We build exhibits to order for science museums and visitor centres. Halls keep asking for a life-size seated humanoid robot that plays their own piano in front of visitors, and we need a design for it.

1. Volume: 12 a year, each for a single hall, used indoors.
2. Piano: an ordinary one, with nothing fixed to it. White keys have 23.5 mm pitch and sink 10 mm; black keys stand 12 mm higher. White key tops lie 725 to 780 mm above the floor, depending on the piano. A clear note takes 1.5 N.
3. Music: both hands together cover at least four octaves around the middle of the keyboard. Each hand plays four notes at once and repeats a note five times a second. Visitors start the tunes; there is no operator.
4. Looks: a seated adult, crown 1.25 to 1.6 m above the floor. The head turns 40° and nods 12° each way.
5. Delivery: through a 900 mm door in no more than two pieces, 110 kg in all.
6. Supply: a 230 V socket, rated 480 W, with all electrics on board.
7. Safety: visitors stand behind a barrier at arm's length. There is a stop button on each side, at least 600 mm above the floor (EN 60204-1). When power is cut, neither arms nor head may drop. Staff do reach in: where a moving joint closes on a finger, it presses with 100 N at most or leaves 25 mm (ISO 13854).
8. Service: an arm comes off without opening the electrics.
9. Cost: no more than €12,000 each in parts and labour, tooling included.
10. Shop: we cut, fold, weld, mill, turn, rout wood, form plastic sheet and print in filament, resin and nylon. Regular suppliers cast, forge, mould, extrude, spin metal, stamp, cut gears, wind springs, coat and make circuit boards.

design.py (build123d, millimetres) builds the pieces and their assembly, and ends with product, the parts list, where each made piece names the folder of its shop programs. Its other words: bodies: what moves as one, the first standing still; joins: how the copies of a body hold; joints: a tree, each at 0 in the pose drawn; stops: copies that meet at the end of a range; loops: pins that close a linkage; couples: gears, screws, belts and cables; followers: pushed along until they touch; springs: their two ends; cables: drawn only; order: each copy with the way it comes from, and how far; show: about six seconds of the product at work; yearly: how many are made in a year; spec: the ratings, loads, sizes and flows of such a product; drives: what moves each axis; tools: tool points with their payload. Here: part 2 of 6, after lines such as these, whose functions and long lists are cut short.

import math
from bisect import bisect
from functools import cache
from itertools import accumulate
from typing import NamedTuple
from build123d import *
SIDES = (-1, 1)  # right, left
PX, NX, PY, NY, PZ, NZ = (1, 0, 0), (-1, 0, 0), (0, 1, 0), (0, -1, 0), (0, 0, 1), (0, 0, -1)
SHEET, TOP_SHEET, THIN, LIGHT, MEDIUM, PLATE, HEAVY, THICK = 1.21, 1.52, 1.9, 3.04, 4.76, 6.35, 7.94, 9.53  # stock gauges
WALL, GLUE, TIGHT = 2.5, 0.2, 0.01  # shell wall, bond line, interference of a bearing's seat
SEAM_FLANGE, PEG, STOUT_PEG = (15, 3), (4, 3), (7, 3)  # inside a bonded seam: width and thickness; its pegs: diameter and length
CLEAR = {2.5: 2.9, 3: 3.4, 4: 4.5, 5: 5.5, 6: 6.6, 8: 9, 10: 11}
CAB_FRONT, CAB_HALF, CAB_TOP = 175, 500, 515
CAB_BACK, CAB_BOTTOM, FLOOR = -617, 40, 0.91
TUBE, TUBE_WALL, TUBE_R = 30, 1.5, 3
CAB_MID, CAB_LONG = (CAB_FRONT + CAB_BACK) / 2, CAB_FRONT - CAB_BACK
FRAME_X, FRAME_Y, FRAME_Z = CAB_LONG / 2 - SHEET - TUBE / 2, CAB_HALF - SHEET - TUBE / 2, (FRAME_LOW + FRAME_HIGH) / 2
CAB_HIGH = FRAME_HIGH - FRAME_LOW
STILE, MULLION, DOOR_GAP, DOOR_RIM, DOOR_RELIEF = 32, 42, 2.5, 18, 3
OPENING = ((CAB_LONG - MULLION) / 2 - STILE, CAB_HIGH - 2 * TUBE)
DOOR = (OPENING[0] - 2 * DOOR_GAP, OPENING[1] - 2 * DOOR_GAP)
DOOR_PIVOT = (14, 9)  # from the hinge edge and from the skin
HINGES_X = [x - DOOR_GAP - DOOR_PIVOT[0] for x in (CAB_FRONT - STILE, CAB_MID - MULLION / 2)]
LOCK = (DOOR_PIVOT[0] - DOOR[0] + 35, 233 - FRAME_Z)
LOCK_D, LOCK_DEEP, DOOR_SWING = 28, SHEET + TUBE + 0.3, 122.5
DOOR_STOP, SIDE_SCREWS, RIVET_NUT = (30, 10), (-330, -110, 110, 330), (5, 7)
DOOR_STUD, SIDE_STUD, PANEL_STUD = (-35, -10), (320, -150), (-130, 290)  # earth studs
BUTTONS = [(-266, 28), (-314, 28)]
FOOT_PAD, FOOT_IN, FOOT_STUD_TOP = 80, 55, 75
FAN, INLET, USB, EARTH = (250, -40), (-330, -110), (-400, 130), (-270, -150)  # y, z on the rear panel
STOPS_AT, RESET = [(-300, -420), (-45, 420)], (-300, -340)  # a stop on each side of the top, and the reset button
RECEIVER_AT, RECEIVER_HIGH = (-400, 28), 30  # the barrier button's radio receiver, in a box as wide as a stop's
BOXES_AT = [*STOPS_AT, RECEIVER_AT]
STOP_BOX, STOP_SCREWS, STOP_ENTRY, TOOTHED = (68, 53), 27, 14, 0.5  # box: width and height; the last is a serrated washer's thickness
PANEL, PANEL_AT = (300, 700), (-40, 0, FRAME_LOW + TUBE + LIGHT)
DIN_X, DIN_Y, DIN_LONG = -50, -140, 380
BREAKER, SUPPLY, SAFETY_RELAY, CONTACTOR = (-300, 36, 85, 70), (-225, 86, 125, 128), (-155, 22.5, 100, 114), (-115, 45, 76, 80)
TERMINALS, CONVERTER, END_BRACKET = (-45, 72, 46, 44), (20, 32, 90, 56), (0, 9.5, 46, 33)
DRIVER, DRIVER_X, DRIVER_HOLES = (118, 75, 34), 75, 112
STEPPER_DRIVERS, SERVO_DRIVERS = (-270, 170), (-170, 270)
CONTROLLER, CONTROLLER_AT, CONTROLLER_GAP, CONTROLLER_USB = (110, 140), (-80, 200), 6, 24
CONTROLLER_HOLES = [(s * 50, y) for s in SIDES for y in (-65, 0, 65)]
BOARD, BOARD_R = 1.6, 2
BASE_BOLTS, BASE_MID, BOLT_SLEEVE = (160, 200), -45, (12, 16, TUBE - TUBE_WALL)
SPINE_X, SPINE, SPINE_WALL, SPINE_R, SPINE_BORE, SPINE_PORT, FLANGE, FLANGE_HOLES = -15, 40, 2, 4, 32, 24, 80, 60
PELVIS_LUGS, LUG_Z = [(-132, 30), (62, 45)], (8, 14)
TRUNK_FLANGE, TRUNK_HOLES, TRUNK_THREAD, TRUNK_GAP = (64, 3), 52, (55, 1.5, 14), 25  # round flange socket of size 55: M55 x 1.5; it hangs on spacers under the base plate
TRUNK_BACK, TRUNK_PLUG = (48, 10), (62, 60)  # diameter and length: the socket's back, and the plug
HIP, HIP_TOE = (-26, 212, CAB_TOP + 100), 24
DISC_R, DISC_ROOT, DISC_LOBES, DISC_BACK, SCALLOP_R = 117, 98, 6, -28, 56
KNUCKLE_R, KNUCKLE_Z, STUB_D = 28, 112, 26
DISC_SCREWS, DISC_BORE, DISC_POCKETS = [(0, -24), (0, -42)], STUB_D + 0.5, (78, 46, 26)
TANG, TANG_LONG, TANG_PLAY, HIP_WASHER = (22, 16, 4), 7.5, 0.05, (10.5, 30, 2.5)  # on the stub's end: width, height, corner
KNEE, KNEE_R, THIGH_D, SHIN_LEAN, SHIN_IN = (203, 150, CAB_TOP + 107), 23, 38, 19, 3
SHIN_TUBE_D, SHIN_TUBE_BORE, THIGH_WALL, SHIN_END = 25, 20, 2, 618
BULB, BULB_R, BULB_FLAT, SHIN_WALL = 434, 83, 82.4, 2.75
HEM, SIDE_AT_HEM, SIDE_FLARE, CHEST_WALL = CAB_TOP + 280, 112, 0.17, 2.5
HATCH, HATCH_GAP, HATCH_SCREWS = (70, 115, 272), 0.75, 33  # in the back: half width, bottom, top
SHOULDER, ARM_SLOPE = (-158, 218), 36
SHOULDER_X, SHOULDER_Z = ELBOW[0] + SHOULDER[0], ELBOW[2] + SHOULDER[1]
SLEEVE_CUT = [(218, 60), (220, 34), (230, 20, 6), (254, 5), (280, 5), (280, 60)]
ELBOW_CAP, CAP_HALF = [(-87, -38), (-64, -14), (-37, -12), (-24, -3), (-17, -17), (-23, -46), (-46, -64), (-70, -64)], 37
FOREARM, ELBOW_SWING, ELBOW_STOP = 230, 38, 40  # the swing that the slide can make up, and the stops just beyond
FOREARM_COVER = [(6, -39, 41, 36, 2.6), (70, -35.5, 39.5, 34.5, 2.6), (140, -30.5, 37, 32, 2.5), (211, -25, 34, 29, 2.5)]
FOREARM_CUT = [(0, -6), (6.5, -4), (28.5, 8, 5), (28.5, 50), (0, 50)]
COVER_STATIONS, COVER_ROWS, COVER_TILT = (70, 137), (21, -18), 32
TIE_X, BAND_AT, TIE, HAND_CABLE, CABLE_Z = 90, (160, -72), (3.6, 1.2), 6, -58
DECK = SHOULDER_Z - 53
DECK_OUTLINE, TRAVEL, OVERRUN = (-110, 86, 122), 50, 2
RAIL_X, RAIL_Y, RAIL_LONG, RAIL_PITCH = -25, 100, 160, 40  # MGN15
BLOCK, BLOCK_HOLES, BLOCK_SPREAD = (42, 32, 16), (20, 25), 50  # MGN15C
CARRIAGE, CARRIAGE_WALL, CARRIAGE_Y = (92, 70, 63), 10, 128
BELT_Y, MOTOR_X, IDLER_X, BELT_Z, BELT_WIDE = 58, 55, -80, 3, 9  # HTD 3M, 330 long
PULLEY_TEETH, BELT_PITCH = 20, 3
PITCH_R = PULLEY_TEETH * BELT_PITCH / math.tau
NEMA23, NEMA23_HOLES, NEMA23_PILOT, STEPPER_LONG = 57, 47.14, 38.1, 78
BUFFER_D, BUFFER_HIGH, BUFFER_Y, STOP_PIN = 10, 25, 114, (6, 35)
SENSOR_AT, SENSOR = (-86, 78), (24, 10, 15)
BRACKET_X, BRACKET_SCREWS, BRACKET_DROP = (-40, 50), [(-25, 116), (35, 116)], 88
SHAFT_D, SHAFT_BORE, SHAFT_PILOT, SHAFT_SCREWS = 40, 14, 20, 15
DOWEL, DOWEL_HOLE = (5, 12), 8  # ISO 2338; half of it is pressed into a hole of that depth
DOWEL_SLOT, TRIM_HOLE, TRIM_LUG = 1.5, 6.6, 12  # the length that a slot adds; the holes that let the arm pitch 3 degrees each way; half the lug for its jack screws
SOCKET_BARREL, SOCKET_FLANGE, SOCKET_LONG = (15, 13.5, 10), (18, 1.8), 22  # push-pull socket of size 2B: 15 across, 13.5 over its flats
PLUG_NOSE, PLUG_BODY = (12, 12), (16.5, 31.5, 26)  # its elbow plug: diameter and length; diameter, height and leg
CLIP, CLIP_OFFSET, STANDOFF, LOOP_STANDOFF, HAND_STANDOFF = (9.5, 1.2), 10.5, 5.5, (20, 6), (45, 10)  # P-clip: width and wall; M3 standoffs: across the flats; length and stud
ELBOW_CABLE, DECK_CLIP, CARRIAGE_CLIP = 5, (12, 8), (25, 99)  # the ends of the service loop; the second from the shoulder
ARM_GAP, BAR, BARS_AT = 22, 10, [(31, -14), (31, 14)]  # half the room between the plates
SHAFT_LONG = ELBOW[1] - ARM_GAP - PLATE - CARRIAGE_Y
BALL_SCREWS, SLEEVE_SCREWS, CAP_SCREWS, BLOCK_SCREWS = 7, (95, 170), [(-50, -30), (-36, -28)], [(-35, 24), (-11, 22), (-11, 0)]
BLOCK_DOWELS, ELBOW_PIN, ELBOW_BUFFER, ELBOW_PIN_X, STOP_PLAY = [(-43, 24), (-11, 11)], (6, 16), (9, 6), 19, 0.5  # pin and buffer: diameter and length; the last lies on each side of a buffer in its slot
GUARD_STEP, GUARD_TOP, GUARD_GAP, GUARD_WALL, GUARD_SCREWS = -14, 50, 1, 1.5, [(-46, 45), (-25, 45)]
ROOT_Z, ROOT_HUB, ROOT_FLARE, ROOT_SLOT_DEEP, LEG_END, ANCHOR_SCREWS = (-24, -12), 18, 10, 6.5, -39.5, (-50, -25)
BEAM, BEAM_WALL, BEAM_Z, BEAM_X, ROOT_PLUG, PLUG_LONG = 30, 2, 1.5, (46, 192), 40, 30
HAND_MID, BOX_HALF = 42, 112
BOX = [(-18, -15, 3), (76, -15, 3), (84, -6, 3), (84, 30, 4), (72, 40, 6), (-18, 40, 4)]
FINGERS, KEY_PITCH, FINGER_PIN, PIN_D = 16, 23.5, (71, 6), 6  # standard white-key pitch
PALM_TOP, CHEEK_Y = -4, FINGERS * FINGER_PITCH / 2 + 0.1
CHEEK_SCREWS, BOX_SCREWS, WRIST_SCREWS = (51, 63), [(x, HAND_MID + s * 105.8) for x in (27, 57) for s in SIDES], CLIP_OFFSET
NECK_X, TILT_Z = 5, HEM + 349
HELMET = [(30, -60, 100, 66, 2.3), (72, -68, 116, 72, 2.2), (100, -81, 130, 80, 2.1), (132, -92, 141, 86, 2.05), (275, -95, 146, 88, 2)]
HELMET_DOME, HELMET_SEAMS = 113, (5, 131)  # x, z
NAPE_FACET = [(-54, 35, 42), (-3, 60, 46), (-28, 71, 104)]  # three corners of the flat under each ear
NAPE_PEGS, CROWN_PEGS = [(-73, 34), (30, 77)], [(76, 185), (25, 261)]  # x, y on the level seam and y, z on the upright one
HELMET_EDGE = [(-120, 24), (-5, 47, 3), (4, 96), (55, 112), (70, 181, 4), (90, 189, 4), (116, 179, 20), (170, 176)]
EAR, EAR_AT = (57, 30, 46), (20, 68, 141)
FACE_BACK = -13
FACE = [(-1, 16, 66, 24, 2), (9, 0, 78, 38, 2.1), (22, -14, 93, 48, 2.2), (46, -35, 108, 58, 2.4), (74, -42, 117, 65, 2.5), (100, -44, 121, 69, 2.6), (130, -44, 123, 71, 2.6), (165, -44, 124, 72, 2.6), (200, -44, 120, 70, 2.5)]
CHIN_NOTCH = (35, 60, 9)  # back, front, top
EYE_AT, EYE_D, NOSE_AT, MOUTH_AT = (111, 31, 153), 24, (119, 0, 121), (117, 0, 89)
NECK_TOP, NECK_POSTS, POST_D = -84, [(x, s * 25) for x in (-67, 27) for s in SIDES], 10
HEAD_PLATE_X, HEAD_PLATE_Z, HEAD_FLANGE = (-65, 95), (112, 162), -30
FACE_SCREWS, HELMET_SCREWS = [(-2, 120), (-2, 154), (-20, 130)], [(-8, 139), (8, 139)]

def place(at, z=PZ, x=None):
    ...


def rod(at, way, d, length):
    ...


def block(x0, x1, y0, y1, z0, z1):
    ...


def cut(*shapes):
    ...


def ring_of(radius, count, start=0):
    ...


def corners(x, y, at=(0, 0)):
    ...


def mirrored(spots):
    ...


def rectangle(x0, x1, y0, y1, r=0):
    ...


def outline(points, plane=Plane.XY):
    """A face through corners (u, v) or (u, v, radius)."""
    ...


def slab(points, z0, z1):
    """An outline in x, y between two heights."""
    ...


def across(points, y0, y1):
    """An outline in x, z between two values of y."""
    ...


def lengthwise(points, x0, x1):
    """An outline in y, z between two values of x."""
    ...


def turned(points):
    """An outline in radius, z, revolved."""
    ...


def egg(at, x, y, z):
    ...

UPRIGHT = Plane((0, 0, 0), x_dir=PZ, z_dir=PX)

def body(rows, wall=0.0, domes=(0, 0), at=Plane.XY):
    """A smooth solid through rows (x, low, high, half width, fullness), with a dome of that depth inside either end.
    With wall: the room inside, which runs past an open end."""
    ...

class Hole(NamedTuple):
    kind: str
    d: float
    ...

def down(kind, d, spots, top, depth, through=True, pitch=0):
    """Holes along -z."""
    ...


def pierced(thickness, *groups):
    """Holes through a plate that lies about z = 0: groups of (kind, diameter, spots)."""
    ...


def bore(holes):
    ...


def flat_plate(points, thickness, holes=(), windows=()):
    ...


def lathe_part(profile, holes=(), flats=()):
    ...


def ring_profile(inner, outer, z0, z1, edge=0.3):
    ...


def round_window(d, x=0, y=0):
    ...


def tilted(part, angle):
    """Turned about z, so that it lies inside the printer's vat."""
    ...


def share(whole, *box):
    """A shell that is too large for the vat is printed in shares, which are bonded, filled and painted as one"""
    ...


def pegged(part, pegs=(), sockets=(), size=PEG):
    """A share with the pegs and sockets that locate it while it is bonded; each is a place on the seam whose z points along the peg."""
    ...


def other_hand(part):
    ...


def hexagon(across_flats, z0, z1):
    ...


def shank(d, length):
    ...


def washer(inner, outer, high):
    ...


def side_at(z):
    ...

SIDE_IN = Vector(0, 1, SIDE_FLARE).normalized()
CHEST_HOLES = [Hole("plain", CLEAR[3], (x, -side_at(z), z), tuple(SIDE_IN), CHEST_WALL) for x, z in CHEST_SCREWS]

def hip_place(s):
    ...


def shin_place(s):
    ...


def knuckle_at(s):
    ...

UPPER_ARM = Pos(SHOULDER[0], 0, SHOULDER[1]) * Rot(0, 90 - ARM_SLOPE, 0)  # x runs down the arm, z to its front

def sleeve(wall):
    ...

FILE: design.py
@cache
def make_upper_arm_cover_right():
    with BuildPart() as cover:
        add(sleeve(0))
        cut(sleeve(WALL), across(SLEEVE_CUT, -50, 50), block(196, 260, -ARM_GAP - PLATE - 0.6, ARM_GAP + PLATE + 0.6, -60, -15))
        for a in SLEEVE_SCREWS:
            add(rod((a, ARM_GAP + PLATE, 0), PY, 10, 30) & sleeve(1))
            cut(rod((a, 0, 0), PY, CLEAR[3], 60), rod((a, ARM_GAP + PLATE + 6, 0), PY, 6.5, 30))
    return cover.part


def make_upper_arm_cover_left():
    return other_hand(make_upper_arm_cover_right())


@cache
def make_elbow_cap_right():
    def ring(y, f):
        return outline([(-50 + (x + 50) * f, -30 + (z + 30) * f) for x, z in ELBOW_CAP], Plane.XZ.offset(-y)).outer_wire()
    with BuildPart() as cap:
        add(Solid.make_loft([ring(-CAP_HALF, 0.62), ring(-30, 0.94), ring(-18, 1), ring(18, 1), ring(30, 0.94), ring(CAP_HALF, 0.62)], ruled=True))
        cut(slab([(0, -ARM_GAP - PLATE - 0.4), (0, ARM_GAP + PLATE), (-59, ARM_GAP + PLATE), (-59, 15), (-63, 9), (-63, -9), (-59, -15), (-59, -ARM_GAP - PLATE - 0.4)], -80, 10))
        cut(block(-75, -60, -9, 9, -53.5, 10))
        for x, z in CAP_SCREWS:
            cut(rod((x, 0, z), PY, CLEAR[3], 60), rod((x, ARM_GAP + PLATE + 6, z), PY, 6.5, 30))
    return cap.part


def make_elbow_cap_left():
    return other_hand(make_elbow_cap_right())


@cache
def forearm_cover():
    with BuildPart() as cover:
        add(body(FOREARM_COVER))
        cut(body(FOREARM_COVER, WALL), across(FOREARM_CUT, -50, 50))
        for x in COVER_STATIONS:
            add(block(x - 1.5, x + 1.5, -50, 50, -50, 50).fuse(*(rod((x, -50, z), PY, 9, 100) for z in COVER_ROWS)) & body(FOREARM_COVER, 1.2))
        cut(block(0, FOREARM, -BEAM / 2, BEAM / 2, BEAM_Z - BEAM / 2 - 0.1, BEAM_Z + BEAM / 2 + 0.1), block(TIE_X - 2.5, TIE_X + 2.5, -2, 2, -60, -20))
    return cover.part


@cache
def make_forearm_outer_right():
    with BuildPart() as half:
        add(forearm_cover())
        split(bisect_by=Plane.XZ.offset(0.2), keep=Keep.TOP)
        cut(*(rod((x, 0, z), NY, 2.4, 11) for x in COVER_STATIONS for z in COVER_ROWS))
    return tilted(half.part, COVER_TILT)


@cache
def make_forearm_inner_right():
    with BuildPart() as half:
        add(forearm_cover())
        split(bisect_by=Plane.XZ.offset(-0.2), keep=Keep.BOTTOM)
        for x in COVER_STATIONS:
            for z in COVER_ROWS:
                cut(rod((x, -1, z), PY, 3.2, 50), rod((x, 17, z), PY, 6.2, 30))
    return tilted(half.part, -COVER_TILT)


def make_forearm_outer_left():
    return other_hand(make_forearm_outer_right())


def make_forearm_inner_left():
    return other_hand(make_forearm_inner_right())


@cache
def make_hand_box_right():
    with BuildPart() as box:
        add(across(BOX, HAND_MID - BOX_HALF, HAND_MID + BOX_HALF))
        fillet([e for f in box.faces().filter_by(Axis.Y) for e in f.edges()], 2.9)
        cut(across([(-15.5, -20), (81.5, -20), (81.5, 29), (71.2, 37.5), (-15.5, 37.5)], HAND_MID - BOX_HALF + WALL, HAND_MID + BOX_HALF - WALL))
        cut(block(70, 90, HAND_MID - BOX_HALF + WALL, HAND_MID + BOX_HALF - WALL, -20, FINGER_PIN[1] + 8))
        cut(across(rectangle(FINGER_PIN[0] - 8, 110, FINGER_PIN[1] - 7, FINGER_PIN[1] + 7, 7), -100, 200))
        cut(lengthwise(rectangle(-56, 56, -40, 35.5, 12), -20, -15))
        for x, y in BOX_SCREWS:
            out = math.copysign(1, y - HAND_MID)
            add(block(x - 3.5, x + 3.5, y - 3.4 * out, y + 4.5 * out, PALM_TOP, 38))
            cut(rod((x, y, PALM_TOP), PZ, 2.4, 10))
    return box.part


def make_hand_box_left():
    return other_hand(make_hand_box_right())


# ---------------------------------------------------------------- head

def crown_side(inset):
    """All that lies on the helmet's side of its edge."""
    return across([*((x - inset, z + inset, *r) for x, z, *r in HELMET_EDGE), (170, 300), (-120, 300)], -120, 120)


def beyond_facets(inset):
    """What the flats under the ears take off the helmet."""
    a, b, c = map(Vector, NAPE_FACET)
    facet = Plane(a, x_dir=b - a, z_dir=(c - a).cross(b - a)).offset(-inset).location * Solid.make_box(160, 130, 40, Plane((-40, -90, 0)))
    return facet, facet.mirror(Plane.XZ)


@cache
def helmet():
    (wide, thick), (x, z) = SEAM_FLANGE, HELMET_SEAMS
    seams = block(-100, 200, -100, 100, z - thick, z + thick) + block(x - thick, x + thick, -100, 100, z, 300)
    with BuildPart() as shell:
        add(body(HELMET, domes=(0, HELMET_DOME), at=UPRIGHT))
        add(crown_side(0), mode=Mode.INTERSECT)
        cut(*beyond_facets(0))
        cut((body(HELMET, WALL, domes=(0, HELMET_DOME), at=UPRIGHT) & crown_side(3)) - seams - beyond_facets(WALL))
        cut(body(HELMET, wide, domes=(0, HELMET_DOME), at=UPRIGHT) & crown_side(3) & block(-100, 200, -100, 100, z - 2 * thick, 300))
        cut(body(FACE, 4, at=UPRIGHT) & block(-100, 200, -100, 100, 0, 198), slab(rectangle(-44, 20, -30, 30, 14), 0, 60))
        for y, z in HELMET_SCREWS:
            add(rod((HEAD_PLATE_X[0], y, z), NX, 11, 40) & body(HELMET, 1, domes=(0, HELMET_DOME), at=UPRIGHT))
            cut(rod((HEAD_PLATE_X[0], y, z), NX, CLEAR[3], 40), rod((HEAD_PLATE_X[0] - 16, y, z), NX, 6.5, 30))
    return shell.part


NAPE_SEAM = [place((x, y, HELMET_SEAMS[1])) for x, y in mirrored(NAPE_PEGS)]
CROWN_SEAM = [place((HELMET_SEAMS[0], s * y, z), PX) for s in SIDES for y, z in CROWN_PEGS]


def make_helmet_front():
    return pegged(share(helmet(), HELMET_SEAMS[0], 200, -100, 100, HELMET_SEAMS[1], 300), sockets=NAPE_SEAM[1::2] + CROWN_SEAM, size=STOUT_PEG)


def make_helmet_back():
    return pegged(share(helmet(), -100, HELMET_SEAMS[0], -100, 100, HELMET_SEAMS[1], 300), CROWN_SEAM, NAPE_SEAM[::2], STOUT_PEG)


def make_helmet_nape():
    """Its front ends under the ears."""
    return pegged(share(helmet(), -100, 51, -100, 100, 0, HELMET_SEAMS[1]), NAPE_SEAM, size=STOUT_PEG)


@cache
def make_ear_right():
    jaw = max(row[3] for row in FACE) + 0.6
    with BuildPart() as ear:
        add(egg((EAR_AT[0], -EAR_AT[1], EAR_AT[2]), *EAR))
        cut(block(-100, 200, -jaw, jaw, 0, 300))
        cut(body(HELMET, -0.1, domes=(0, HELMET_DOME), at=UPRIGHT) & crown_side(-0.1))
    return ear.part


def make_ear_left():
    return other_hand(make_ear_right())


def make_face_shell():
    eyes = [(EYE_AT[0], s * EYE_AT[1], EYE_AT[2]) for s in SIDES]
    with BuildPart() as face:
        add(body(FACE, at=UPRIGHT))
        add([egg(NOSE_AT, 12, 13, 17), egg(MOUTH_AT, 7, 23, 9)])
        cut(body(FACE, WALL, at=UPRIGHT), crown_side(-0.4))
        cut(across(rectangle(*CHIN_NOTCH[:2], -10, CHIN_NOTCH[2], 2), -50, 50))
        cut(slab(rectangle(-60, 27, -32, 32, 10), -10, 45), block(-60, FACE_BACK, -80, 80, 0, 100), block(MOUTH_AT[0] + 2, 130, -18, 18, MOUTH_AT[2] - 1, MOUTH_AT[2] + 1))
        add([rod((x - 3, y, z), PX, EYE_D + 5, 30) & body(FACE, 1, at=UPRIGHT) for x, y, z in eyes])
        cut(*(rod(eye, PX, EYE_D, 30) for eye in eyes))
        add([rod((HEAD_PLATE_X[1], y, z), PX, 8, 40) & body(FACE, 1.5, at=UPRIGHT) for y, z in FACE_SCREWS])
        cut(*(rod((HEAD_PLATE_X[1], y, z), PX, 2.4, 12) for y, z in FACE_SCREWS))
    return face.part


def make_eye():
    """A dark eyeball with an upper and a lower lash; it looks along z, and x is up."""
    r = EYE_D / 2 - 0.1
    with BuildPart() as eye:
        revolve(outline([(0, 0), (r - 0.5, 0), (r, 0.5), (r, 13, 5), (0, 16)], Plane.XZ), Axis.Z)
        for lash in ([(4, 10), (9, 24, 8), (-3, 37), (-3.8, 35.6), (6.8, 23.6, 7), (2, 10)], [(-3, 10), (-5, 22), (-12, 30), (-13, 28.8), (-6.8, 21.2), (-5, 10)]):
            add(across(lash, -9, 9))
    return eye.part


# ---------------------------------------------------------------- cabinet

def square_tube(size, wall, r, length, holes=()):
    """Along z, about the origin."""
    with BuildPart() as tube:
        with BuildSketch():
            RectangleRounded(size, size, r) if r else Rectangle(size, size)
            RectangleRounded(size - 2 * wall, size - 2 * wall, r - wall, mode=Mode.SUBTRACT) if r else Rectangle(size - 2 * wall, size - 2 * wall, mode=Mode.SUBTRACT)
        extrude(amount=length / 2, both=True)
        if holes:
            bore(holes)
    return tube.part


def wall_holes(kind, d, spots, through=TUBE_WALL):
    """In a frame tube's +x wall, at (y, z)."""
    return [Hole(kind, d, (TUBE / 2, y, z), NX, through) for y, z in spots]


SIDE_RAIL, CROSS_RAIL = 2 * (FRAME_X - 1) + TUBE, 2 * FRAME_Y - TUBE
PIVOT_Y = CAB_HALF - DOOR_PIVOT[1]
PANEL_SCREWS_Y = (-330, 330)
VENT = wall_holes("plain", 4, [(0, 0)])
SIDE_RAIL_HOLES = [*wall_holes("plain", RIVET_NUT[0], [(FRAME_Y - PIVOT_Y, s * (x - CAB_MID)) for x in HINGES_X for s in SIDES]), *(Hole("plain", RIVET_NUT[0], (0, -TUBE / 2, z), PY, TUBE_WALL) for z in SIDE_SCREWS)]
SIDE_PANEL_SCREWS = [(x, s * (CAB_HIGH - TUBE) / 2) for x in SIDE_SCREWS for s in SIDES]
TOP_BEARER_HOLES = [Hole("plain", d, (e * TUBE / 2, 0, s * BASE_BOLTS[1] / 2), (-e, 0, 0), TUBE_WALL) for s in SIDES for e, d in ((1, CLEAR[10]), (-1, BOLT_SLEEVE[1] + 0.5))]
LOW_BEARER_HOLES = wall_holes("plain", RIVET_NUT[0], [(0, y) for y in PANEL_SCREWS_Y])


def make_side_rail():
    return square_tube(TUBE, TUBE_WALL, TUBE_R, SIDE_RAIL, SIDE_RAIL_HOLES)


def make_cross_rail():
    return square_tube(TUBE, TUBE_WALL, TUBE_R, CROSS_RAIL, VENT)


def make_top_bearer():
    return square_tube(TUBE, TUBE_WALL, TUBE_R, CROSS_RAIL, TOP_BEARER_HOLES)


def make_bolt_sleeve():
    """It keeps a base bolt from crushing the bearer."""
    return lathe_part(rectangle(BOLT_SLEEVE[0] / 2, BOLT_SLEEVE[1] / 2, 0, BOLT_SLEEVE[2]))


def make_low_bearer():
    return square_tube(TUBE, TUBE_WALL, TUBE_R, CROSS_RAIL, LOW_BEARER_HOLES)


def make_frame_post():
    return square_tube(TUBE, TUBE_WALL, TUBE_R, OPENING[1], VENT)


CAB_PLAN = rectangle(CAB_BACK, CAB_FRONT, -CAB_HALF, CAB_HALF, 2 * SHEET)
BOLTS_AT = corners(*BASE_BOLTS, (BASE_MID, 0))
FEET_AT = corners(CAB_LONG - 2 * FOOT_IN, 2 * (CAB_HALF - FOOT_IN), (CAB_MID, 0))
STOP_FEET = [(x + s * STOP_SCREWS, y) for x, y in BOXES_AT for s in SIDES]
FOOT_PAD_HOLES = pierced(PLATE, ("tap", 10, [(0, 0)]))


def make_cabinet_top():
    half = TRUNK_FLANGE[0] / 2 + 2
    return flat_plate(CAB_PLAN, TOP_SHEET, windows=[rectangle(SPINE_X - half, SPINE_X + half, -half, half, 5), *(round_window(CLEAR[10] + 1, *p) for p in BOLTS_AT), *(round_window(12.3, *p) for p in [*BUTTONS, RESET]),
                                                    *(round_window(STOP_ENTRY, *p) for p in BOXES_AT), *(round_window(CLEAR[4], *p) for p in STOP_FEET)])


def make_cabinet_floor():
    return flat_plate(CAB_PLAN, FLOOR, windows=[round_window(14, *p) for p in FEET_AT])


def make_foot_pad():
    return flat_plate(rectangle(-FOOT_PAD / 2, FOOT_PAD / 2, -FOOT_PAD / 2, FOOT_PAD / 2, 6), PLATE, FOOT_PAD_HOLES)


def channel(wide, deep, t):
    """A folded channel's section: the web's outside lies on v = 0, and the legs run toward -v."""
    w = wide / 2
    return [(-w, -deep), (-w, 0, 2 * t), (w, 0, 2 * t), (w, -deep), (w - t, -deep), (w - t, -t, t), (t - w, -t, t), (t - w, -deep)]


FAN_SCREWS, INLET_SCREWS = corners(71.5, 71.5, FAN), [(INLET[0] + s * 20, INLET[1]) for s in SIDES]
REAR_WINDOWS = [*(rectangle(FAN[0] - w, FAN[0] + w, FAN[1] + z - 3, FAN[1] + z + 3, 3) for z in range(-30, 31, 10) for w in [round(math.sqrt(38 ** 2 - z * z)) - 1]),
                *(round_window(CLEAR[4], *p) for p in FAN_SCREWS), *(round_window(CLEAR[3], *p) for p in INLET_SCREWS),
                rectangle(INLET[0] - 14, INLET[0] + 14, INLET[1] - 24, INLET[1] + 24, 1), round_window(22.4, *USB)]
REAR_HOLES = down("plain", 4, [EARTH], 0, SHEET)


def end_panel(windows=(), holes=()):
    """It lies face up, x across the cabinet and y upright."""
    with BuildPart() as panel:
        add(across(channel(2 * CAB_HALF, STILE, SHEET), -CAB_HIGH / 2, CAB_HIGH / 2))
        if windows:
            cut(*(slab(w, -SHEET, 0) for w in windows))
            bore(holes)
    return panel.part


def make_front_panel():
    return end_panel()


def make_rear_panel():
    return end_panel(REAR_WINDOWS, REAR_HOLES)


SIDE_PANEL_HOLES = pierced(SHEET, ("plain", 4, [SIDE_STUD]))


def make_side_panel():
    """It comes off for service"""
    x, z = CAB_LONG / 2 - STILE - 0.5, CAB_HIGH / 2 - 0.5
    vents = [rectangle(u - 3, u + 3, -150, -70, 3) for u in range(120, 300, 15)]
    return flat_plate(rectangle(-x, x, -z, z, 2), SHEET, SIDE_PANEL_HOLES, [*vents, *(round_window(4, *p) for p in SIDE_PANEL_SCREWS)])


def make_door_frame():
    x, z, m, o = CAB_LONG / 2 - STILE, CAB_HIGH / 2, MULLION / 2, OPENING[1] / 2
    right = [(x, -z), (x, -o), (m, -o), (m, o), (x, o), (x, z)]
    return flat_plate([*right, *((-u, v) for u, v in right[::-1])], SHEET)


DOOR_STUD_AT = (DOOR_STUD[0], -DOOR[1] / 2, DOOR_STUD[1])
DOOR_HOLES = [*(Hole("plain", 4.2, (0, s * DOOR[1] / 2, -DOOR_PIVOT[1]), (0, -s, 0), SHEET) for s in SIDES), Hole("plain", 4, DOOR_STUD_AT, PY, SHEET)]
DOOR_MID, DOOR_WINDOWS = DOOR_PIVOT[0] - DOOR[0] / 2, [round_window(18.3, *LOCK)]


def make_door():
    """A tray with a rim on all four sides. It lies face up, y upright, with the pivots on x = 0."""
    x, y = (size / 2 - DOOR_RELIEF for size in DOOR)
    with BuildPart() as door:
        add(lengthwise(channel(DOOR[1], DOOR_RIM, SHEET), DOOR_MID - x, DOOR_MID + x))
        add(across([(DOOR_MID + u, *rest) for u, *rest in channel(DOOR[0], DOOR_RIM, SHEET)], -y, y))
        cut(*(slab(w, -SHEET, 0) for w in DOOR_WINDOWS))
        bore(DOOR_HOLES)
    return door.part


def make_door_stop():
    """One stands behind each corner of a door's lock side."""
    return flat_plate(rectangle(0, DOOR_STOP[0], 0, DOOR_STOP[1], 1), PLATE)


def make_door_pivot():
    return lathe_part([*shank(3, 11.5)[:3], (1.5, -4.5), (2, -4.5), (2, 0), (3.5, 0), (3.5, 3), (0, 3)], flats=[hexagon(2, 1, 3)])


def make_lock_case():
    return lathe_part([(6.05, -28), (9, -28), (9, 0), (LOCK_D / 2, 0), (LOCK_D / 2, 1.5), (LOCK_D / 2 - 3, 3.5), (7.05, 3.5), (7.05, 1), (6.05, 1)])


def make_lock_barrel():
    with BuildPart() as barrel:
        add(turned([(0, -LOCK_DEEP), (6, -LOCK_DEEP), (6, 1), (7, 1), (7, 3.5), (0, 3.5)]))
        add(block(-3.5, 3.5, -3.5, 3.5, -LOCK_DEEP - LIGHT + 0.2, -LOCK_DEEP))
        cut(block(-0.8, 0.8, -4, 4, -10, 4), rod((0, 0, -LOCK_DEEP - LIGHT), PZ, 4, 10))
    return barrel.part


def make_lock_cam():
    return flat_plate(rectangle(-56, 10, -10, 10, 8), LIGHT, windows=[rectangle(-3.6, 3.6, -3.6, 3.6)])


def make_levelling_foot():
    with BuildPart() as foot:
        add(turned([(0, 0), (25, 0), (25, 6), (9, 13), (5, 13), (5, FOOT_STUD_TOP), (0, FOOT_STUD_TOP)]))
        add(hexagon(14, 13, 19))
    return foot.part


# ---------------------------------------------------------------- electrics in the cabinet

DIN_SCREWS = [(DIN_X, DIN_Y + s * (DIN_LONG / 2 - 15)) for s in SIDES]
DRIVER_SCREWS = [(DRIVER_X + s * DRIVER_HOLES / 2, y) for y in STEPPER_DRIVERS + SERVO_DRIVERS for s in SIDES]
CONTROLLER_SCREWS = [(CONTROLLER_AT[0] + x, CONTROLLER_AT[1] + y) for x, y in CONTROLLER_HOLES]
PANEL_SCREWS = [(BASE_MID + s * BASE_BOLTS[0] / 2 - PANEL_AT[0], y) for s in SIDES for y in PANEL_SCREWS_Y]
PANEL_HOLES = pierced(LIGHT, ("plain", CLEAR[4], DIN_SCREWS), ("plain", 4, [PANEL_STUD]), ("tap", 3, DRIVER_SCREWS + CONTROLLER_SCREWS))


def make_electrical_panel():
    return flat_plate(rectangle(-PANEL[0] / 2, PANEL[0] / 2, -PANEL[1] / 2, PANEL[1] / 2, 8), LIGHT, PANEL_HOLES, [round_window(4, *p) for p in PANEL_SCREWS])


def make_din_rail():
    """EN 60715 top-hat rail, 35 x 7.5."""
    half = [(13.5, 0), (13.5, 6.5), (17.5, 6.5), (17.5, 7.5), (12.5, 7.5), (12.5, 1)]
    with BuildPart() as rail:
        add(across([*half, *((-x, z) for x, z in half[::-1])], -DIN_LONG / 2, DIN_LONG / 2))
        cut(*(rod((0, y - DIN_Y, 0), PZ, CLEAR[4], 1) for _, y in DIN_SCREWS))
    return rail.part


def din_module(size):
    """A case with a terminal shelf at each end; its foot hooks round the rail."""
    _, wide, deep, high = size
    x = deep / 2
    half = [(15, 4), (x, 4), (x, high - 14), (x - 14, high - 14), (x - 14, high, 2)]
    with BuildPart() as module:
        add(across([*half, *((-p[0], *p[1:]) for p in half[::-1])], -wide / 2, wide / 2))
        cut(block(-15, 15, -wide, wide, 0, 6.5), block(-17.5, 17.5, -wide, wide, 6.5, 7.5))
    return module.part


def make_breaker():
    return din_module(BREAKER)


def make_power_supply():
    return din_module(SUPPLY)


def make_safety_relay():
    return din_module(SAFETY_RELAY)


def make_contactor():
    return din_module(CONTACTOR)


def make_terminal_block():
    return din_module(TERMINALS)


def make_end_bracket():
    return din_module(END_BRACKET)


def make_converter():
    return din_module(CONVERTER)


def make_stepper_driver():
    x, y, z = DRIVER[0] / 2, DRIVER[1] / 2, DRIVER[2]
    with BuildPart() as driver:
        add([block(-x, x, -y, y, 0, 3), block(8 - x, x - 8, -y, y - 12, 3, z), block(12 - x, x - 12, y - 12, y, 3, z - 14)])
        cut(*(rod((s * DRIVER_HOLES / 2, 0, 0), PZ, CLEAR[3], 3) for s in SIDES))
    return driver.part


def make_servo_driver():
    with BuildPart() as driver:
        add(make_stepper_driver())
        cut(*(block(-60, 60, y, y + 3, DRIVER[2] - 6, 40) for y in range(-32, 0, 6)))
    return driver.part


def bare_board(size, spots, d):
    with BuildPart() as board:
        with BuildSketch():
            RectangleRounded(*size, BOARD_R)
            with Locations(*spots):
                Circle(d / 2, mode=Mode.SUBTRACT)
        extrude(amount=BOARD)
    return board.part


def make_controller_board():
    return bare_board(CONTROLLER, CONTROLLER_HOLES, 3.2)


def make_fan():
    with BuildPart() as fan:
        add(slab(rectangle(-40, 40, -40, 40, 4), -25, 0))
        cut(rod((0, 0, -25), PZ, 76, 25), *(rod((x, y, 0), NZ, 4.3, 25) for x, y in corners(71.5, 71.5)))
        add(rod((0, 0, -24), PZ, 32, 22))
        add([Rot(0, 0, a) * block(0, 39, -1.5, 1.5, -24, -21) for a in range(45, 360, 90)])
        add([Rot(0, 0, a) * Pos(0, 0, -11) * Rot(35, 0, 0) * block(10, 35, -9, 9, -0.6, 0.6) for a in range(0, 360, 60)])
    return fan.part


def make_mains_inlet():
    """IEC 60320 C14 with switch, fuse and filter."""
    with BuildPart() as inlet:
        add([slab(rectangle(-25, 25, -28, 28, 4), 0, 3), block(-13.7, 13.7, -23.7, 23.7, -55, 0)])
        cut(block(-12, 12, -21, -4, -14, 3), *(rod((y - INLET[0], 0, 0), PZ, CLEAR[3], 3) for y, _ in INLET_SCREWS))
        add(block(-9, 9, 8, 21, 3, 6))
    return inlet.part


STOP_TAPPED = [Hole("tap", 4, (s * STOP_SCREWS, 0, 0), PZ, 10) for s in SIDES]


def box_on_top(high):
    """The cable comes up through its floor."""
    half = STOP_BOX[0] / 2
    with BuildPart() as box:
        add(slab(rectangle(-half, half, -half, half, 7), 0, high))
        fillet(box.edges().group_by(Axis.Z)[-1], 3)
        cut(rod((0, 0, 0), PZ, STOP_ENTRY + 2, 15))
        bore(STOP_TAPPED)
    return box.part


def make_stop_box():
    return box_on_top(STOP_BOX[1])


def make_radio_receiver():
    """It stands outside the steel cabinet, which would screen its aerial."""
    return box_on_top(RECEIVER_HIGH)


def make_stop_button():
    """On its box the mushroom's top is 608 above the floor (EN 60204-1: 600 or more)."""
    return lathe_part([(0, 0), (15, 0), (15, 12), (10, 12), (10, 28), (20, 28), (20, 37, 5), (0, 40)])


def make_usb_socket():
    """USB type B: a PC loads the tunes and the firmware, or plays MIDI through it."""
    return lathe_part([(0, -30), (10, -30), (10, -14), (11, -14), (11, 0), (14, 0), (14, 1.5), (13, 2.5), (0, 2.5)], flats=[block(-4.3, 4.3, -3.9, 3.9, -7, 3)])


def make_push_button():
    return lathe_part([(0, -22), (5, -22), (5, -12), (6, -12), (6, 0), (7.5, 0), (7.5, 2), (4.5, 2), (4.5, 6, 1), (0, 6)])


# ---------------------------------------------------------------- base, spine and leg frames

def ear_corner(u, off):
    return tuple((hip_place(1) * Pos(-u, 0, off)).position)[:2]


BASE_HALF = [(75, 45, 10), (50, 113, 10), (*ear_corner(50, -78), 5), (*ear_corner(50, DISC_BACK - 1), 3), (*ear_corner(-50, DISC_BACK - 1), 3), (*ear_corner(-50, -112), 5), (-141, 112, 10), (-160, 45, 10)]
LUGS_AT = [(x, s * y) for x, y in PELVIS_LUGS for s in SIDES]
TRUNK_SCREWS = corners(TRUNK_HOLES, TRUNK_HOLES)
BASE_HOLES = pierced(HEAVY, ("tap", 4, LUGS_AT + [(SPINE_X + x, y) for x, y in TRUNK_SCREWS]), ("tap", 10, BOLTS_AT))
SPINE_LONG = DECK - THICK - 2 * HEAVY - CAB_TOP
SPINE_EXIT = HEM + 20
SPINE_HOLES = [Hole("plain", SPINE_PORT, (0, SPINE / 2, SPINE_EXIT - CAB_TOP - HEAVY - SPINE_LONG / 2), NY, SPINE)]
FLANGE_SCREWS = corners(FLANGE_HOLES, FLANGE_HOLES)
FLANGE_TAPPED = pierced(HEAVY, ("tap", 6, FLANGE_SCREWS))
HIP_BRACKET_HOLES = pierced(HEAVY, ("plain", CLEAR[3], DISC_SCREWS))


def make_base_plate():
    return flat_plate([*BASE_HALF, *((x, -y, r) for x, y, r in BASE_HALF[::-1])], HEAVY, BASE_HOLES, [round_window(SPINE_BORE, SPINE_X)])


def make_trunk_socket():
    """The back of its flange is z = 0, and it looks along -z. Its contacts and its key are left off"""
    half, thick, (d, _, long) = TRUNK_FLANGE[0] / 2, TRUNK_FLANGE[1], TRUNK_THREAD
    with BuildPart() as socket:
        add([slab(rectangle(-half, half, -half, half, 6), -thick, 0), rod((0, 0, 0), PZ, *TRUNK_BACK), rod((0, 0, -thick), NZ, d, long + 6)])
        cut(*(rod((x, y, 0), NZ, CLEAR[4], thick) for x, y in TRUNK_SCREWS))
    return socket.part

def make_trunk_plug():
    """The mouth of its coupling ring is z = 0; its hood grips the cables. Ring and hood are drawn as one"""
    (d, long), (thread_d, _, deep) = TRUNK_PLUG, TRUNK_THREAD
    return lathe_part([(0, -long), (20, -long), (25, 15 - long), (25, -22), (d / 2, -22), (d / 2, 0), (thread_d / 2, 0), (thread_d / 2, -deep), (0, -deep)])


def make_spine():
    return square_tube(SPINE, SPINE_WALL, SPINE_R, SPINE_LONG, SPINE_HOLES)


def make_spine_flange():
    return flat_plate(rectangle(-FLANGE / 2, FLANGE / 2, -FLANGE / 2, FLANGE / 2, 8), HEAVY, FLANGE_TAPPED, [round_window(SPINE_BORE)])


def tang(play=0.0):
    x, y = (TANG[0] - play) / 2, (TANG[1] - play) / 2
    return rectangle(-x, x, -y, y, TANG[2] - play / 2)


def make_hip_bracket():
    """Its milled window locates the leg and takes its torque."""
    low = CAB_TOP + HEAVY - HIP[2]
    return flat_plate([(-36, low), (36, low), (36, 36, 36), (-36, 36, 36)], HEAVY, HIP_BRACKET_HOLES, [tang()])


def ball_on_stem(r, z, stem, start, flat):
    """The side of a ball at z on a stem from start, with a flat of that radius on top; a third value is the radius of the arc that ends there."""
    return [(stem / 2 - 0.8, start), (stem / 2, start + 0.8), (stem / 2, z - math.sqrt(r * r - stem * stem / 4)), (r, z, r), (flat, z + math.sqrt(r * r - flat * flat), r)]


def revolved_arcs(side, holes=()):
    with BuildPart() as piece:
        with BuildSketch(Plane.XZ):
            with BuildLine():
                path = [(0, side[0][1]), *side, (0, side[-1][1]), (0, side[0][1])]
                for a, b in zip(path, path[1:]):
                    RadiusArc(a[:2], b[:2], -b[2]) if len(b) > 2 else Line(a[:2], b)
            make_face()
        revolve(axis=Axis.Z)
        if holes:
            bore(holes)
    return piece.part


STUB_END = DISC_BACK - TANG_LONG
HIP_STUB = ball_on_stem(KNUCKLE_R, KNUCKLE_Z, STUB_D, STUB_END, 15)
HIP_STUB_HOLE = Hole("tap", 10, (0, 0, STUB_END), PZ, 25, False)
KNEE_BALL = ball_on_stem(KNEE_R, 0, SHIN_TUBE_BORE - 0.2, -45, 6)
THIGH_ENDS = [math.sqrt(r * r - (THIGH_D / 2 - THIGH_WALL) ** 2) for r in (KNUCKLE_R, KNEE_R)]
THIGH_LONG = (shin_place(1).position - knuckle_at(1)).length - sum(THIGH_ENDS)
SHIN_START = math.sqrt(KNEE_R ** 2 - (SHIN_TUBE_BORE / 2) ** 2)
THIGH_HOLES = [Hole("plain", 3, (THIGH_D / 2, 0, THIGH_LONG - 8), NX, THIGH_WALL + 0.2)]
SHIN_TUBE_HOLES = [Hole("plain", 10.1, (0, SHIN_TUBE_D / 2, BULB), NY, SHIN_TUBE_D)]
SHIN_PLUG_HOLES = pierced(HEAVY, ("tap", 6, [(0, 0)]))
STRUT_LONG = 2 * (BULB_FLAT - SHIN_WALL)


def make_hip_stub():
    with BuildPart() as stub:
        add(revolved_arcs(HIP_STUB, [HIP_STUB_HOLE]))
        cut(rod((0, 0, STUB_END), PZ, STUB_D + 2, TANG_LONG) - slab(tang(TANG_PLAY), STUB_END, DISC_BACK))
    return stub.part


def make_knee_ball():
    return revolved_arcs(KNEE_BALL)


def make_thigh():
    return lathe_part(rectangle(THIGH_D / 2 - THIGH_WALL, THIGH_D / 2, 0, THIGH_LONG), THIGH_HOLES)


def make_shin_tube():
    return lathe_part(rectangle(SHIN_TUBE_BORE / 2, SHIN_TUBE_D / 2, SHIN_START, SHIN_END), SHIN_TUBE_HOLES)


def make_shin_plug():
    return flat_plate(round_window(SHIN_TUBE_BORE - 0.4), HEAVY, SHIN_PLUG_HOLES)


def end_holes(d, length, depth):
    return [Hole("tap", d, (0, 0, 0), PZ, depth, False), Hole("tap", d, (0, 0, length), NZ, depth, False)]


def pillar(d, length, thread):
    return lathe_part(ring_profile(0, d, 0, length), end_holes(thread, length, 10))


def make_shin_strut():
    with BuildPart() as strut:
        add(rod((0, 0, 0), PZ, POST_D, STRUT_LONG))
    return strut.part


# ---------------------------------------------------------------- shoulder slides

RAIL_SCREWS = [(RAIL_X + RAIL_PITCH * k, RAIL_Y) for k in (-1.5, -0.5, 0.5, 1.5)]
STEPPER_SCREWS = corners(NEMA23_HOLES, NEMA23_HOLES, (MOTOR_X, BELT_Y))
BUFFERS_AT = [(SHOULDER_X + TRAVEL / 2 + s * ((TRAVEL + CARRIAGE[0] + BUFFER_D) / 2 + OVERRUN), BUFFER_Y) for s in SIDES]
SENSOR_SCREWS = [(SENSOR_AT[0] + s * 7, SENSOR_AT[1]) for s in SIDES]
POSTS_AT = [(NECK_X + x, y) for x, y in NECK_POSTS]
DECK_STANDOFF = (DECK_CLIP[0], DECK_CLIP[1] + CLIP_OFFSET)
DECK_HOLES = [*pierced(THICK, ("tap", 3, mirrored([*RAIL_SCREWS, *SENSOR_SCREWS, DECK_STANDOFF])), ("tap", 4, mirrored(STEPPER_SCREWS + BRACKET_SCREWS)), ("ream", STOP_PIN[0] - 0.03, mirrored(BUFFERS_AT)),
                       ("plain", CLEAR[6], [(SPINE_X + x, y) for x, y in FLANGE_SCREWS]), ("plain", CLEAR[4], POSTS_AT)),
              *(Hole("tap", 3, (DECK_OUTLINE[0], s * HATCH_SCREWS, 0), PX, 7.5, False) for s in SIDES)]


def make_shoulder_plate():
    back, front, half = DECK_OUTLINE
    return flat_plate(rectangle(back, front, -half, half, 6), THICK, DECK_HOLES,
                      [round_window(SPINE_BORE, SPINE_X), *(round_window(NEMA23_PILOT + 0.3, MOTOR_X, s * BELT_Y) for s in SIDES),
                       *(rectangle(IDLER_X - 8, IDLER_X + 8, s * BELT_Y - 3.4, s * BELT_Y + 3.4, 3.4) for s in SIDES)])


def make_rail():
    half = [(7.5, 0), (7.5, 5.5), (6.3, 7), (7.5, 8.5), (7.5, 10)]
    with BuildPart() as rail:
        add(lengthwise([*half, *((-y, z) for y, z in half[::-1])], -RAIL_LONG / 2, RAIL_LONG / 2))
        for x, _ in RAIL_SCREWS:
            cut(rod((x - RAIL_X, 0, 0), PZ, 3.5, 10), rod((x - RAIL_X, 0, 5.5), PZ, 6, 5))
    return rail.part


BLOCK_TAPPED = down("tap", 3, corners(*BLOCK_HOLES), BLOCK[2], 4)


def make_rail_block():
    half = [(BLOCK[1] / 2, BLOCK[2]), (BLOCK[1] / 2, 4), (7.53, 4), (7.53, 5.5), (6.33, 7), (7.53, 8.5), (7.53, 10.03)]
    with BuildPart() as slider:
        add(lengthwise([*half, *((-y, z) for y, z in half[::-1])], -BLOCK[0] / 2, BLOCK[0] / 2))
        bore(BLOCK_TAPPED)
    return slider.part


# The carriage lies as on the left: its corner is the origin, and its base runs toward -y.
SHAFT_Z = SHOULDER_Z - DECK - BLOCK[2]
SHAFT_RING, TRIM_RING = ring_of(SHAFT_SCREWS, 4, 45), ring_of(SHAFT_SCREWS, 4, 180)[:3]  # the screws at the shaft's inner and outer end; its dowels stand at the top
DOWEL_TIGHT, DOWEL_FREE = DOWEL[0] - 0.02, DOWEL[0] + 0.03
CARRIAGE_SCREWS = [p for s in SIDES for p in corners(*BLOCK_HOLES, (s * BLOCK_SPREAD / 2, RAIL_Y - CARRIAGE_Y))]
CLAMP_SCREWS = [(s * 6, BELT_Y + 15 - CARRIAGE_Y) for s in SIDES]
CARRIAGE_STANDOFFS = [(s * CARRIAGE_CLIP[0], CARRIAGE_CLIP[1] - CLIP_OFFSET - CARRIAGE_Y) for s in SIDES]  # one for each hand
CARRIAGE_BASE_HOLES = [*down("plain", CLEAR[3], CARRIAGE_SCREWS + CLAMP_SCREWS, CARRIAGE_WALL, CARRIAGE_WALL), *down("tap", 3, CARRIAGE_STANDOFFS, CARRIAGE_WALL, CARRIAGE_WALL)]
CARRIAGE_FACE_HOLES = [Hole("plain", CLEAR[5], (x, 0, SHAFT_Z + z), NY, CARRIAGE_WALL) for x, z in SHAFT_RING]


def dowel_slot(at, datum):
    """It points at the pilot or dowel that locates the piece, so that it only clocks it, and no two holes have to match."""
    half, r = (DOWEL_FREE + DOWEL_SLOT) / 2, DOWEL_FREE / 2
    turn = Pos(at) * Rot(0, 0, math.degrees(math.atan2(datum[1] - at[1], datum[0] - at[0])))
    return [(*tuple((turn * Pos(x, y)).position)[:2], r) for x, y, _ in rectangle(-half, half, -r, r)]


CARRIAGE_SLOT = dowel_slot((0, SHAFT_Z + SHAFT_SCREWS), (0, SHAFT_Z))


def make_carriage():
    """Its seat on the rail blocks and its face for the shaft are milled square in one set-up: they keep the hand's sweep level."""
    long, wide, high = CARRIAGE
    with BuildPart() as angle:
        add(lengthwise([(0, 0), (0, high), (-CARRIAGE_WALL, high), (-CARRIAGE_WALL, CARRIAGE_WALL), (-wide, CARRIAGE_WALL), (-wide, 0)], -long / 2, long / 2))
        cut(rod((0, 0, SHAFT_Z), NY, SHAFT_PILOT, CARRIAGE_WALL), across(CARRIAGE_SLOT, -CARRIAGE_WALL, 0))
        bore(CARRIAGE_BASE_HOLES + CARRIAGE_FACE_HOLES)
    return angle.part


def standoff(long, stud):
    """It stands on z = 0, and its stud points down."""
    with BuildPart() as post:
        add([hexagon(STANDOFF, 0, long), turned([*shank(3, stud), (0, 0)])])
        cut(rod((0, 0, long), NZ, 3, 8))
    return post.part


def cable_clip(inside):
    """A P-clip, drawn shut. Its tab lies on z = 0 about the screw, and the cable runs along x."""
    wide, wall = CLIP
    middle = (-wide / 2, CLIP_OFFSET, inside / 2 + wall)
    with BuildPart() as clip:
        add([slab(rectangle(-wide / 2, wide / 2, -4, CLIP_OFFSET), 0, 2 * wall), rod(middle, PX, inside + 2 * wall, wide)])
        cut(rod(middle, PX, inside, wide), rod((0, 0, 0), PZ, CLEAR[3], 2 * wall))
    return clip.part


BELT_IN, BELT_OUT = PITCH_R - 0.38, PITCH_R + 0.85


def make_belt_clamp():
    """It hangs under the carriage; the belt's outer run is pushed into its slot, whose seven grooves take the HTD 3M teeth."""
    y, top = BELT_Y - CARRIAGE_Y, BELT_Z + BELT_WIDE + 0.2 - BLOCK[2]
    with BuildPart() as clamp:
        add(slab(rectangle(-11, 11, y + 3, y + 19.5, 2), -14, 0))
        cut(block(-11, 11, y + BELT_IN, y + BELT_OUT, -14, top), *(rod((u, v, 0), NZ, 2.4, 12) for u, v in CLAMP_SCREWS))
        cut(*(slab(rectangle(k * BELT_PITCH - 0.95, k * BELT_PITCH + 0.95, y + BELT_IN - 1.3, y + BELT_OUT, 0.9), -14, top) for k in range(-3, 4)))
    return clamp.part


def make_belt():
    """Belt and pulleys are drawn without their teeth"""
    with BuildPart() as belt:
        with BuildSketch():
            SlotCenterToCenter(MOTOR_X - IDLER_X, 2 * BELT_OUT)
            SlotCenterToCenter(MOTOR_X - IDLER_X, 2 * BELT_IN, mode=Mode.SUBTRACT)
        extrude(amount=BELT_WIDE)
    return belt.part


def pulley_side():
    low, high = BELT_Z - 0.5, BELT_Z + BELT_WIDE + 0.5
    return [(12, low - 1), (12, low), (BELT_IN, low), (BELT_IN, high), (12, high), (12, high + 1)]


def make_pulley():
    return lathe_part([(4, -6.5), (8.5, -6.5), (8.5, BELT_Z - 1.5), *pulley_side(), (4, BELT_Z + BELT_WIDE + 1.5)], flats=[rod((0, 0, -2.5), PX, 4, 9)])


def make_idler():
    return lathe_part([(4.53, BELT_Z - 1.5), *pulley_side(), (4.53, BELT_Z + BELT_WIDE + 1.5)])


def make_idler_axle():
    top = BELT_Z + BELT_WIDE + 1.55
    return lathe_part([(2.5, 0), (7, 0), (7, BELT_Z - 1.55), (4.5, BELT_Z - 1.55), (4.5, top), (6, top), (6, top + 1), (0, top + 1), (0, 11), (2.5, 11)])


def make_stepper():
    """NEMA 23; its face is z = 0."""
    half = NEMA23 / 2
    with BuildPart() as motor:
        add([slab(rectangle(-half, half, -half, half, 4), -STEPPER_LONG, 0), rod((0, 0, 0), PZ, NEMA23_PILOT, 1.6)])
        for x, y in corners(NEMA23_HOLES, NEMA23_HOLES):
            cut(rod((x, y, 0), NZ, 5, 5), block(x * 0.78, x * 1.3, y * 0.78, y * 1.3, -STEPPER_LONG, -5))
        cut(rod((0, 0, -8), PZ, 8.06, 10))
    return motor.part


def make_stepper_shaft():
    return lathe_part(ring_profile(0, 8, -8, 21), flats=[block(3.5, 8, -8, 8, 3, 21)])


def make_buffer():
    """A rubber sleeve, stretched over a steel stop pin."""
    return washer(STOP_PIN[0], BUFFER_D, BUFFER_HIGH)


def make_home_sensor():
    x, y, z = SENSOR
    with BuildPart() as sensor:
        add(slab(rectangle(-x / 2, x / 2, -y / 2, y / 2, 1.5), 0, z))
        for u, _ in SENSOR_SCREWS:
            cut(rod((u - SENSOR_AT[0], 0, 0), PZ, 3.2, z), rod((u - SENSOR_AT[0], 0, 6), PZ, 6, z))
    return sensor.part


# The bracket lies as on the right: its origin is the outside corner, under the shoulder plate.
BRACKET_Z = DECK - THICK - HEM
BRACKET_Y = side_at(BRACKET_Z) - CHEST_WALL / SIDE_IN.Y
BRACKET_LEG, SIDE_DOWN = BRACKET_Y - 108, Vector(0, SIDE_IN.Z, -SIDE_IN.Y)


def bracket_holes(s):
    return [*down("plain", CLEAR[4], [(-s * x, BRACKET_Y - y) for x, y in BRACKET_SCREWS], 0, LIGHT),
            *(Hole("tap", 3, (-s * h.at[0], h.at[1] + BRACKET_Y + CHEST_WALL * SIDE_IN.Y, h.at[2] - BRACKET_Z + CHEST_WALL * SIDE_IN.Z), h.way, LIGHT) for h in CHEST_HOLES)]


def shell_bracket(s):
    end, inner = SIDE_DOWN * BRACKET_DROP, LIGHT * (1 + SIDE_IN.Z) / SIDE_IN.Y
    section = [(BRACKET_LEG, 0), (0, 0, 2 * LIGHT), (end.Y, end.Z), (end.Y + LIGHT * SIDE_IN.Y, end.Z + LIGHT * SIDE_IN.Z), (inner, -LIGHT, LIGHT), (BRACKET_LEG, -LIGHT)]
    with BuildPart() as bracket:
        add(lengthwise(section, *sorted(-s * x for x in BRACKET_X)))
        bore(bracket_holes(s))
    return bracket.part


def make_shell_bracket_right():
    return shell_bracket(-1)


def make_shell_bracket_left():
    return shell_bracket(1)


def spigot(z, way):
    r = SHAFT_PILOT / 2 - 0.015
    return [(r - 0.4, z + 3 * way), (r, z + 2.6 * way), (r, z), (SHAFT_D / 2 - 0.5, z), (SHAFT_D / 2, z - 0.5 * way)]


SHOULDER_SHAFT = [*spigot(0, -1), *spigot(SHAFT_LONG, 1)[::-1]]
# In the shaft, y points down.
SHOULDER_SHAFT_HOLES = [*(Hole("tap", 5, (x, y, 0), PZ, 12, False) for x, y in SHAFT_RING), *(Hole("tap", 5, (x, -y, SHAFT_LONG), NZ, 12, False) for x, y in TRIM_RING),
                        *(Hole("ream", DOWEL_TIGHT, (0, -SHAFT_SCREWS, z), way, DOWEL_HOLE, False) for z, way in ((0, PZ), (SHAFT_LONG, NZ)))]
SOCKET_HOLE = Hole("ream", SOCKET_BARREL[0] + 0.1, (0, 0, SHOULDER_SHAFT[-1][1]), NZ, SOCKET_BARREL[2] + 2, False)
SOCKET_SCREW = 4  # under the shaft's face; a hole for each hand
SOCKET_SCREW_HOLES = [Hole("tap", 4, (x * SHAFT_D / 2, y * SHAFT_D / 2, SHAFT_LONG - SOCKET_SCREW), (-x, -y, 0), (SHAFT_D - SHAFT_BORE) / 2)
                      for x, y in ring_of(1, 1, -ARM_SLOPE) + ring_of(1, 1, 180 + ARM_SLOPE)]


def bored(side, d):
    return [(d / 2, side[0][1]), *side, (d / 2, side[-1][1])]


def make_shoulder_shaft():
    """A spigot and a dowel at each end. The arm's socket is pushed into its mouth; a set screw on the socket's flat holds it, with its key down the arm."""
    return lathe_part(bored(SHOULDER_SHAFT, SHAFT_BORE), [*SHOULDER_SHAFT_HOLES, SOCKET_HOLE, *SOCKET_SCREW_HOLES])


def make_arm_socket():
    """Its shoulder is z = 0, and its key lies toward +x. Contacts, key and the unused thread are left off"""
    (d, flats, long), (flange, high), r = SOCKET_BARREL, SOCKET_FLANGE, PLUG_NOSE[0] / 2 + 0.03
    floor = high - PLUG_NOSE[1]
    return lathe_part([(0, -SOCKET_LONG), (6.7, -SOCKET_LONG), (6.7, -long), (d / 2, -long), (d / 2, 0), (flange / 2, 0), (flange / 2, high), (r + 0.5, high), (r, high - 0.5),
                       (r, high - 4), (r + 0.45, high - 4), (r + 0.45, high - 7), (r, high - 7), (r, floor), (0, floor)],
                      flats=[block(-d, d, s * flats / 2, s * d, -long, 0) for s in SIDES])


def make_arm_plug():
    """Its shoulder is z = 0, and its leg points along +x. The latches are drawn as a bead"""
    (nose, deep), (d, high, leg) = PLUG_NOSE, PLUG_BODY
    r = nose / 2
    with BuildPart() as plug:
        add(turned([(0, 0.2 - deep), (r - 0.4, 0.2 - deep), (r, 0.6 - deep), (r, -6.5), (r + 0.4, -4.5), (r, -4.05), (r, 0), (d / 2, 0), (d / 2, high, 3), (0, high)]))
        add(rod((0, 0, high - d / 2), PX, d - 2.5, leg))
    return plug.part


# ---------------------------------------------------------------- upper arm and elbow

def on_arm(a, b, *r):
    """From along and across the upper arm to x, z from the elbow."""
    p = (UPPER_ARM * Pos(a, 0, b)).position
    return (p.X, p.Z, *r)


def at_shoulder(points):
    return [(SHOULDER[0] + x, SHOULDER[1] + z, *r) for x, z, *r in points]


ARM_OUTLINE = [on_arm(23, 19, 10), on_arm(205, 17, 10), (-19, 49, 5), (-19, 28.5, 2), (-4, 27.5, 3), (-4, -7, 4), (-17, -10, 3),
               (-17, LEG_END, 1), (-58, LEG_END, 1), (-58, -22, 6), (-48, -8, 6), (-48, 28, 10), on_arm(195, -19, 10), on_arm(23, -19, 10)]
OUTER_PLATE_HEAD = [on_arm(6, -26, 10), on_arm(-26, -26, 20), on_arm(-26, 26, 20), on_arm(6, 26, 10)]
INNER_PLATE_HEAD = at_shoulder([(-24, -20, 12), (-24, 8, 6), (-TRIM_LUG, 8, 2), (-TRIM_LUG, 22, 3), (TRIM_LUG, 22, 3), (TRIM_LUG, 8, 2), (24, 8, 6)])
ARM_JOINING = [("plain", CLEAR[4], [on_arm(*p) for p in BARS_AT] + BLOCK_SCREWS), ("ream", DOWEL_FREE, BLOCK_DOWELS[:1])]
ARM_SLOT = dowel_slot(*BLOCK_DOWELS[::-1])
INNER_PLATE_HOLES = [*pierced(PLATE, *ARM_JOINING, ("ream", SHAFT_PILOT, [SHOULDER]), ("plain", TRIM_HOLE, at_shoulder([*TRIM_RING, (0, SHAFT_SCREWS)])),
                              ("tap", 3, [on_arm(a, 0) for a in SLEEVE_SCREWS] + CAP_SCREWS), ("plain", 3.2, GUARD_SCREWS)),
                     *(Hole("tap", 3, (SHOULDER[0] + s * TRIM_LUG, SHOULDER[1] + SHAFT_SCREWS, 0), (-s, 0, 0), TRIM_LUG - 2.5) for s in SIDES)]
OUTER_PLATE_HOLES = [*pierced(PLATE, *ARM_JOINING), *(Hole("tap", 3, (x, LEG_END, 0), PY, 7, False) for x in ANCHOR_SCREWS)]
BAR_HOLES = [*end_holes(4, 2 * ARM_GAP, 8), *(Hole("tap", 3, (BAR / 2, 0, ARM_GAP + s * BALL_SCREWS), NX, BAR) for s in SIDES)]


def make_inner_arm_plate():
    """Two jack screws in its lug bear on the shaft's dowel, and pitch the arm on the spigot before the three screws are done up.
    A quarter turn moves the finger tips 5, the whole range 30 each way; with the cabinet's feet that serves keys from 716 to 790 high.
    The arm is pitched up by 1 degree at most, or the black fingers stand too high; above that the feet do the lifting."""
    return flat_plate(INNER_PLATE_HEAD + ARM_OUTLINE, PLATE, INNER_PLATE_HOLES, [ARM_SLOT])


def make_outer_arm_plate():
    return flat_plate(OUTER_PLATE_HEAD + ARM_OUTLINE, PLATE, OUTER_PLATE_HOLES, [round_window(SHAFT_D, *SHOULDER), ARM_SLOT])


def make_arm_bar():
    with BuildPart() as bar:
        add(block(-BAR / 2, BAR / 2, -BAR / 2, BAR / 2, 0, 2 * ARM_GAP))
        bore(BAR_HOLES)
    return bar.part
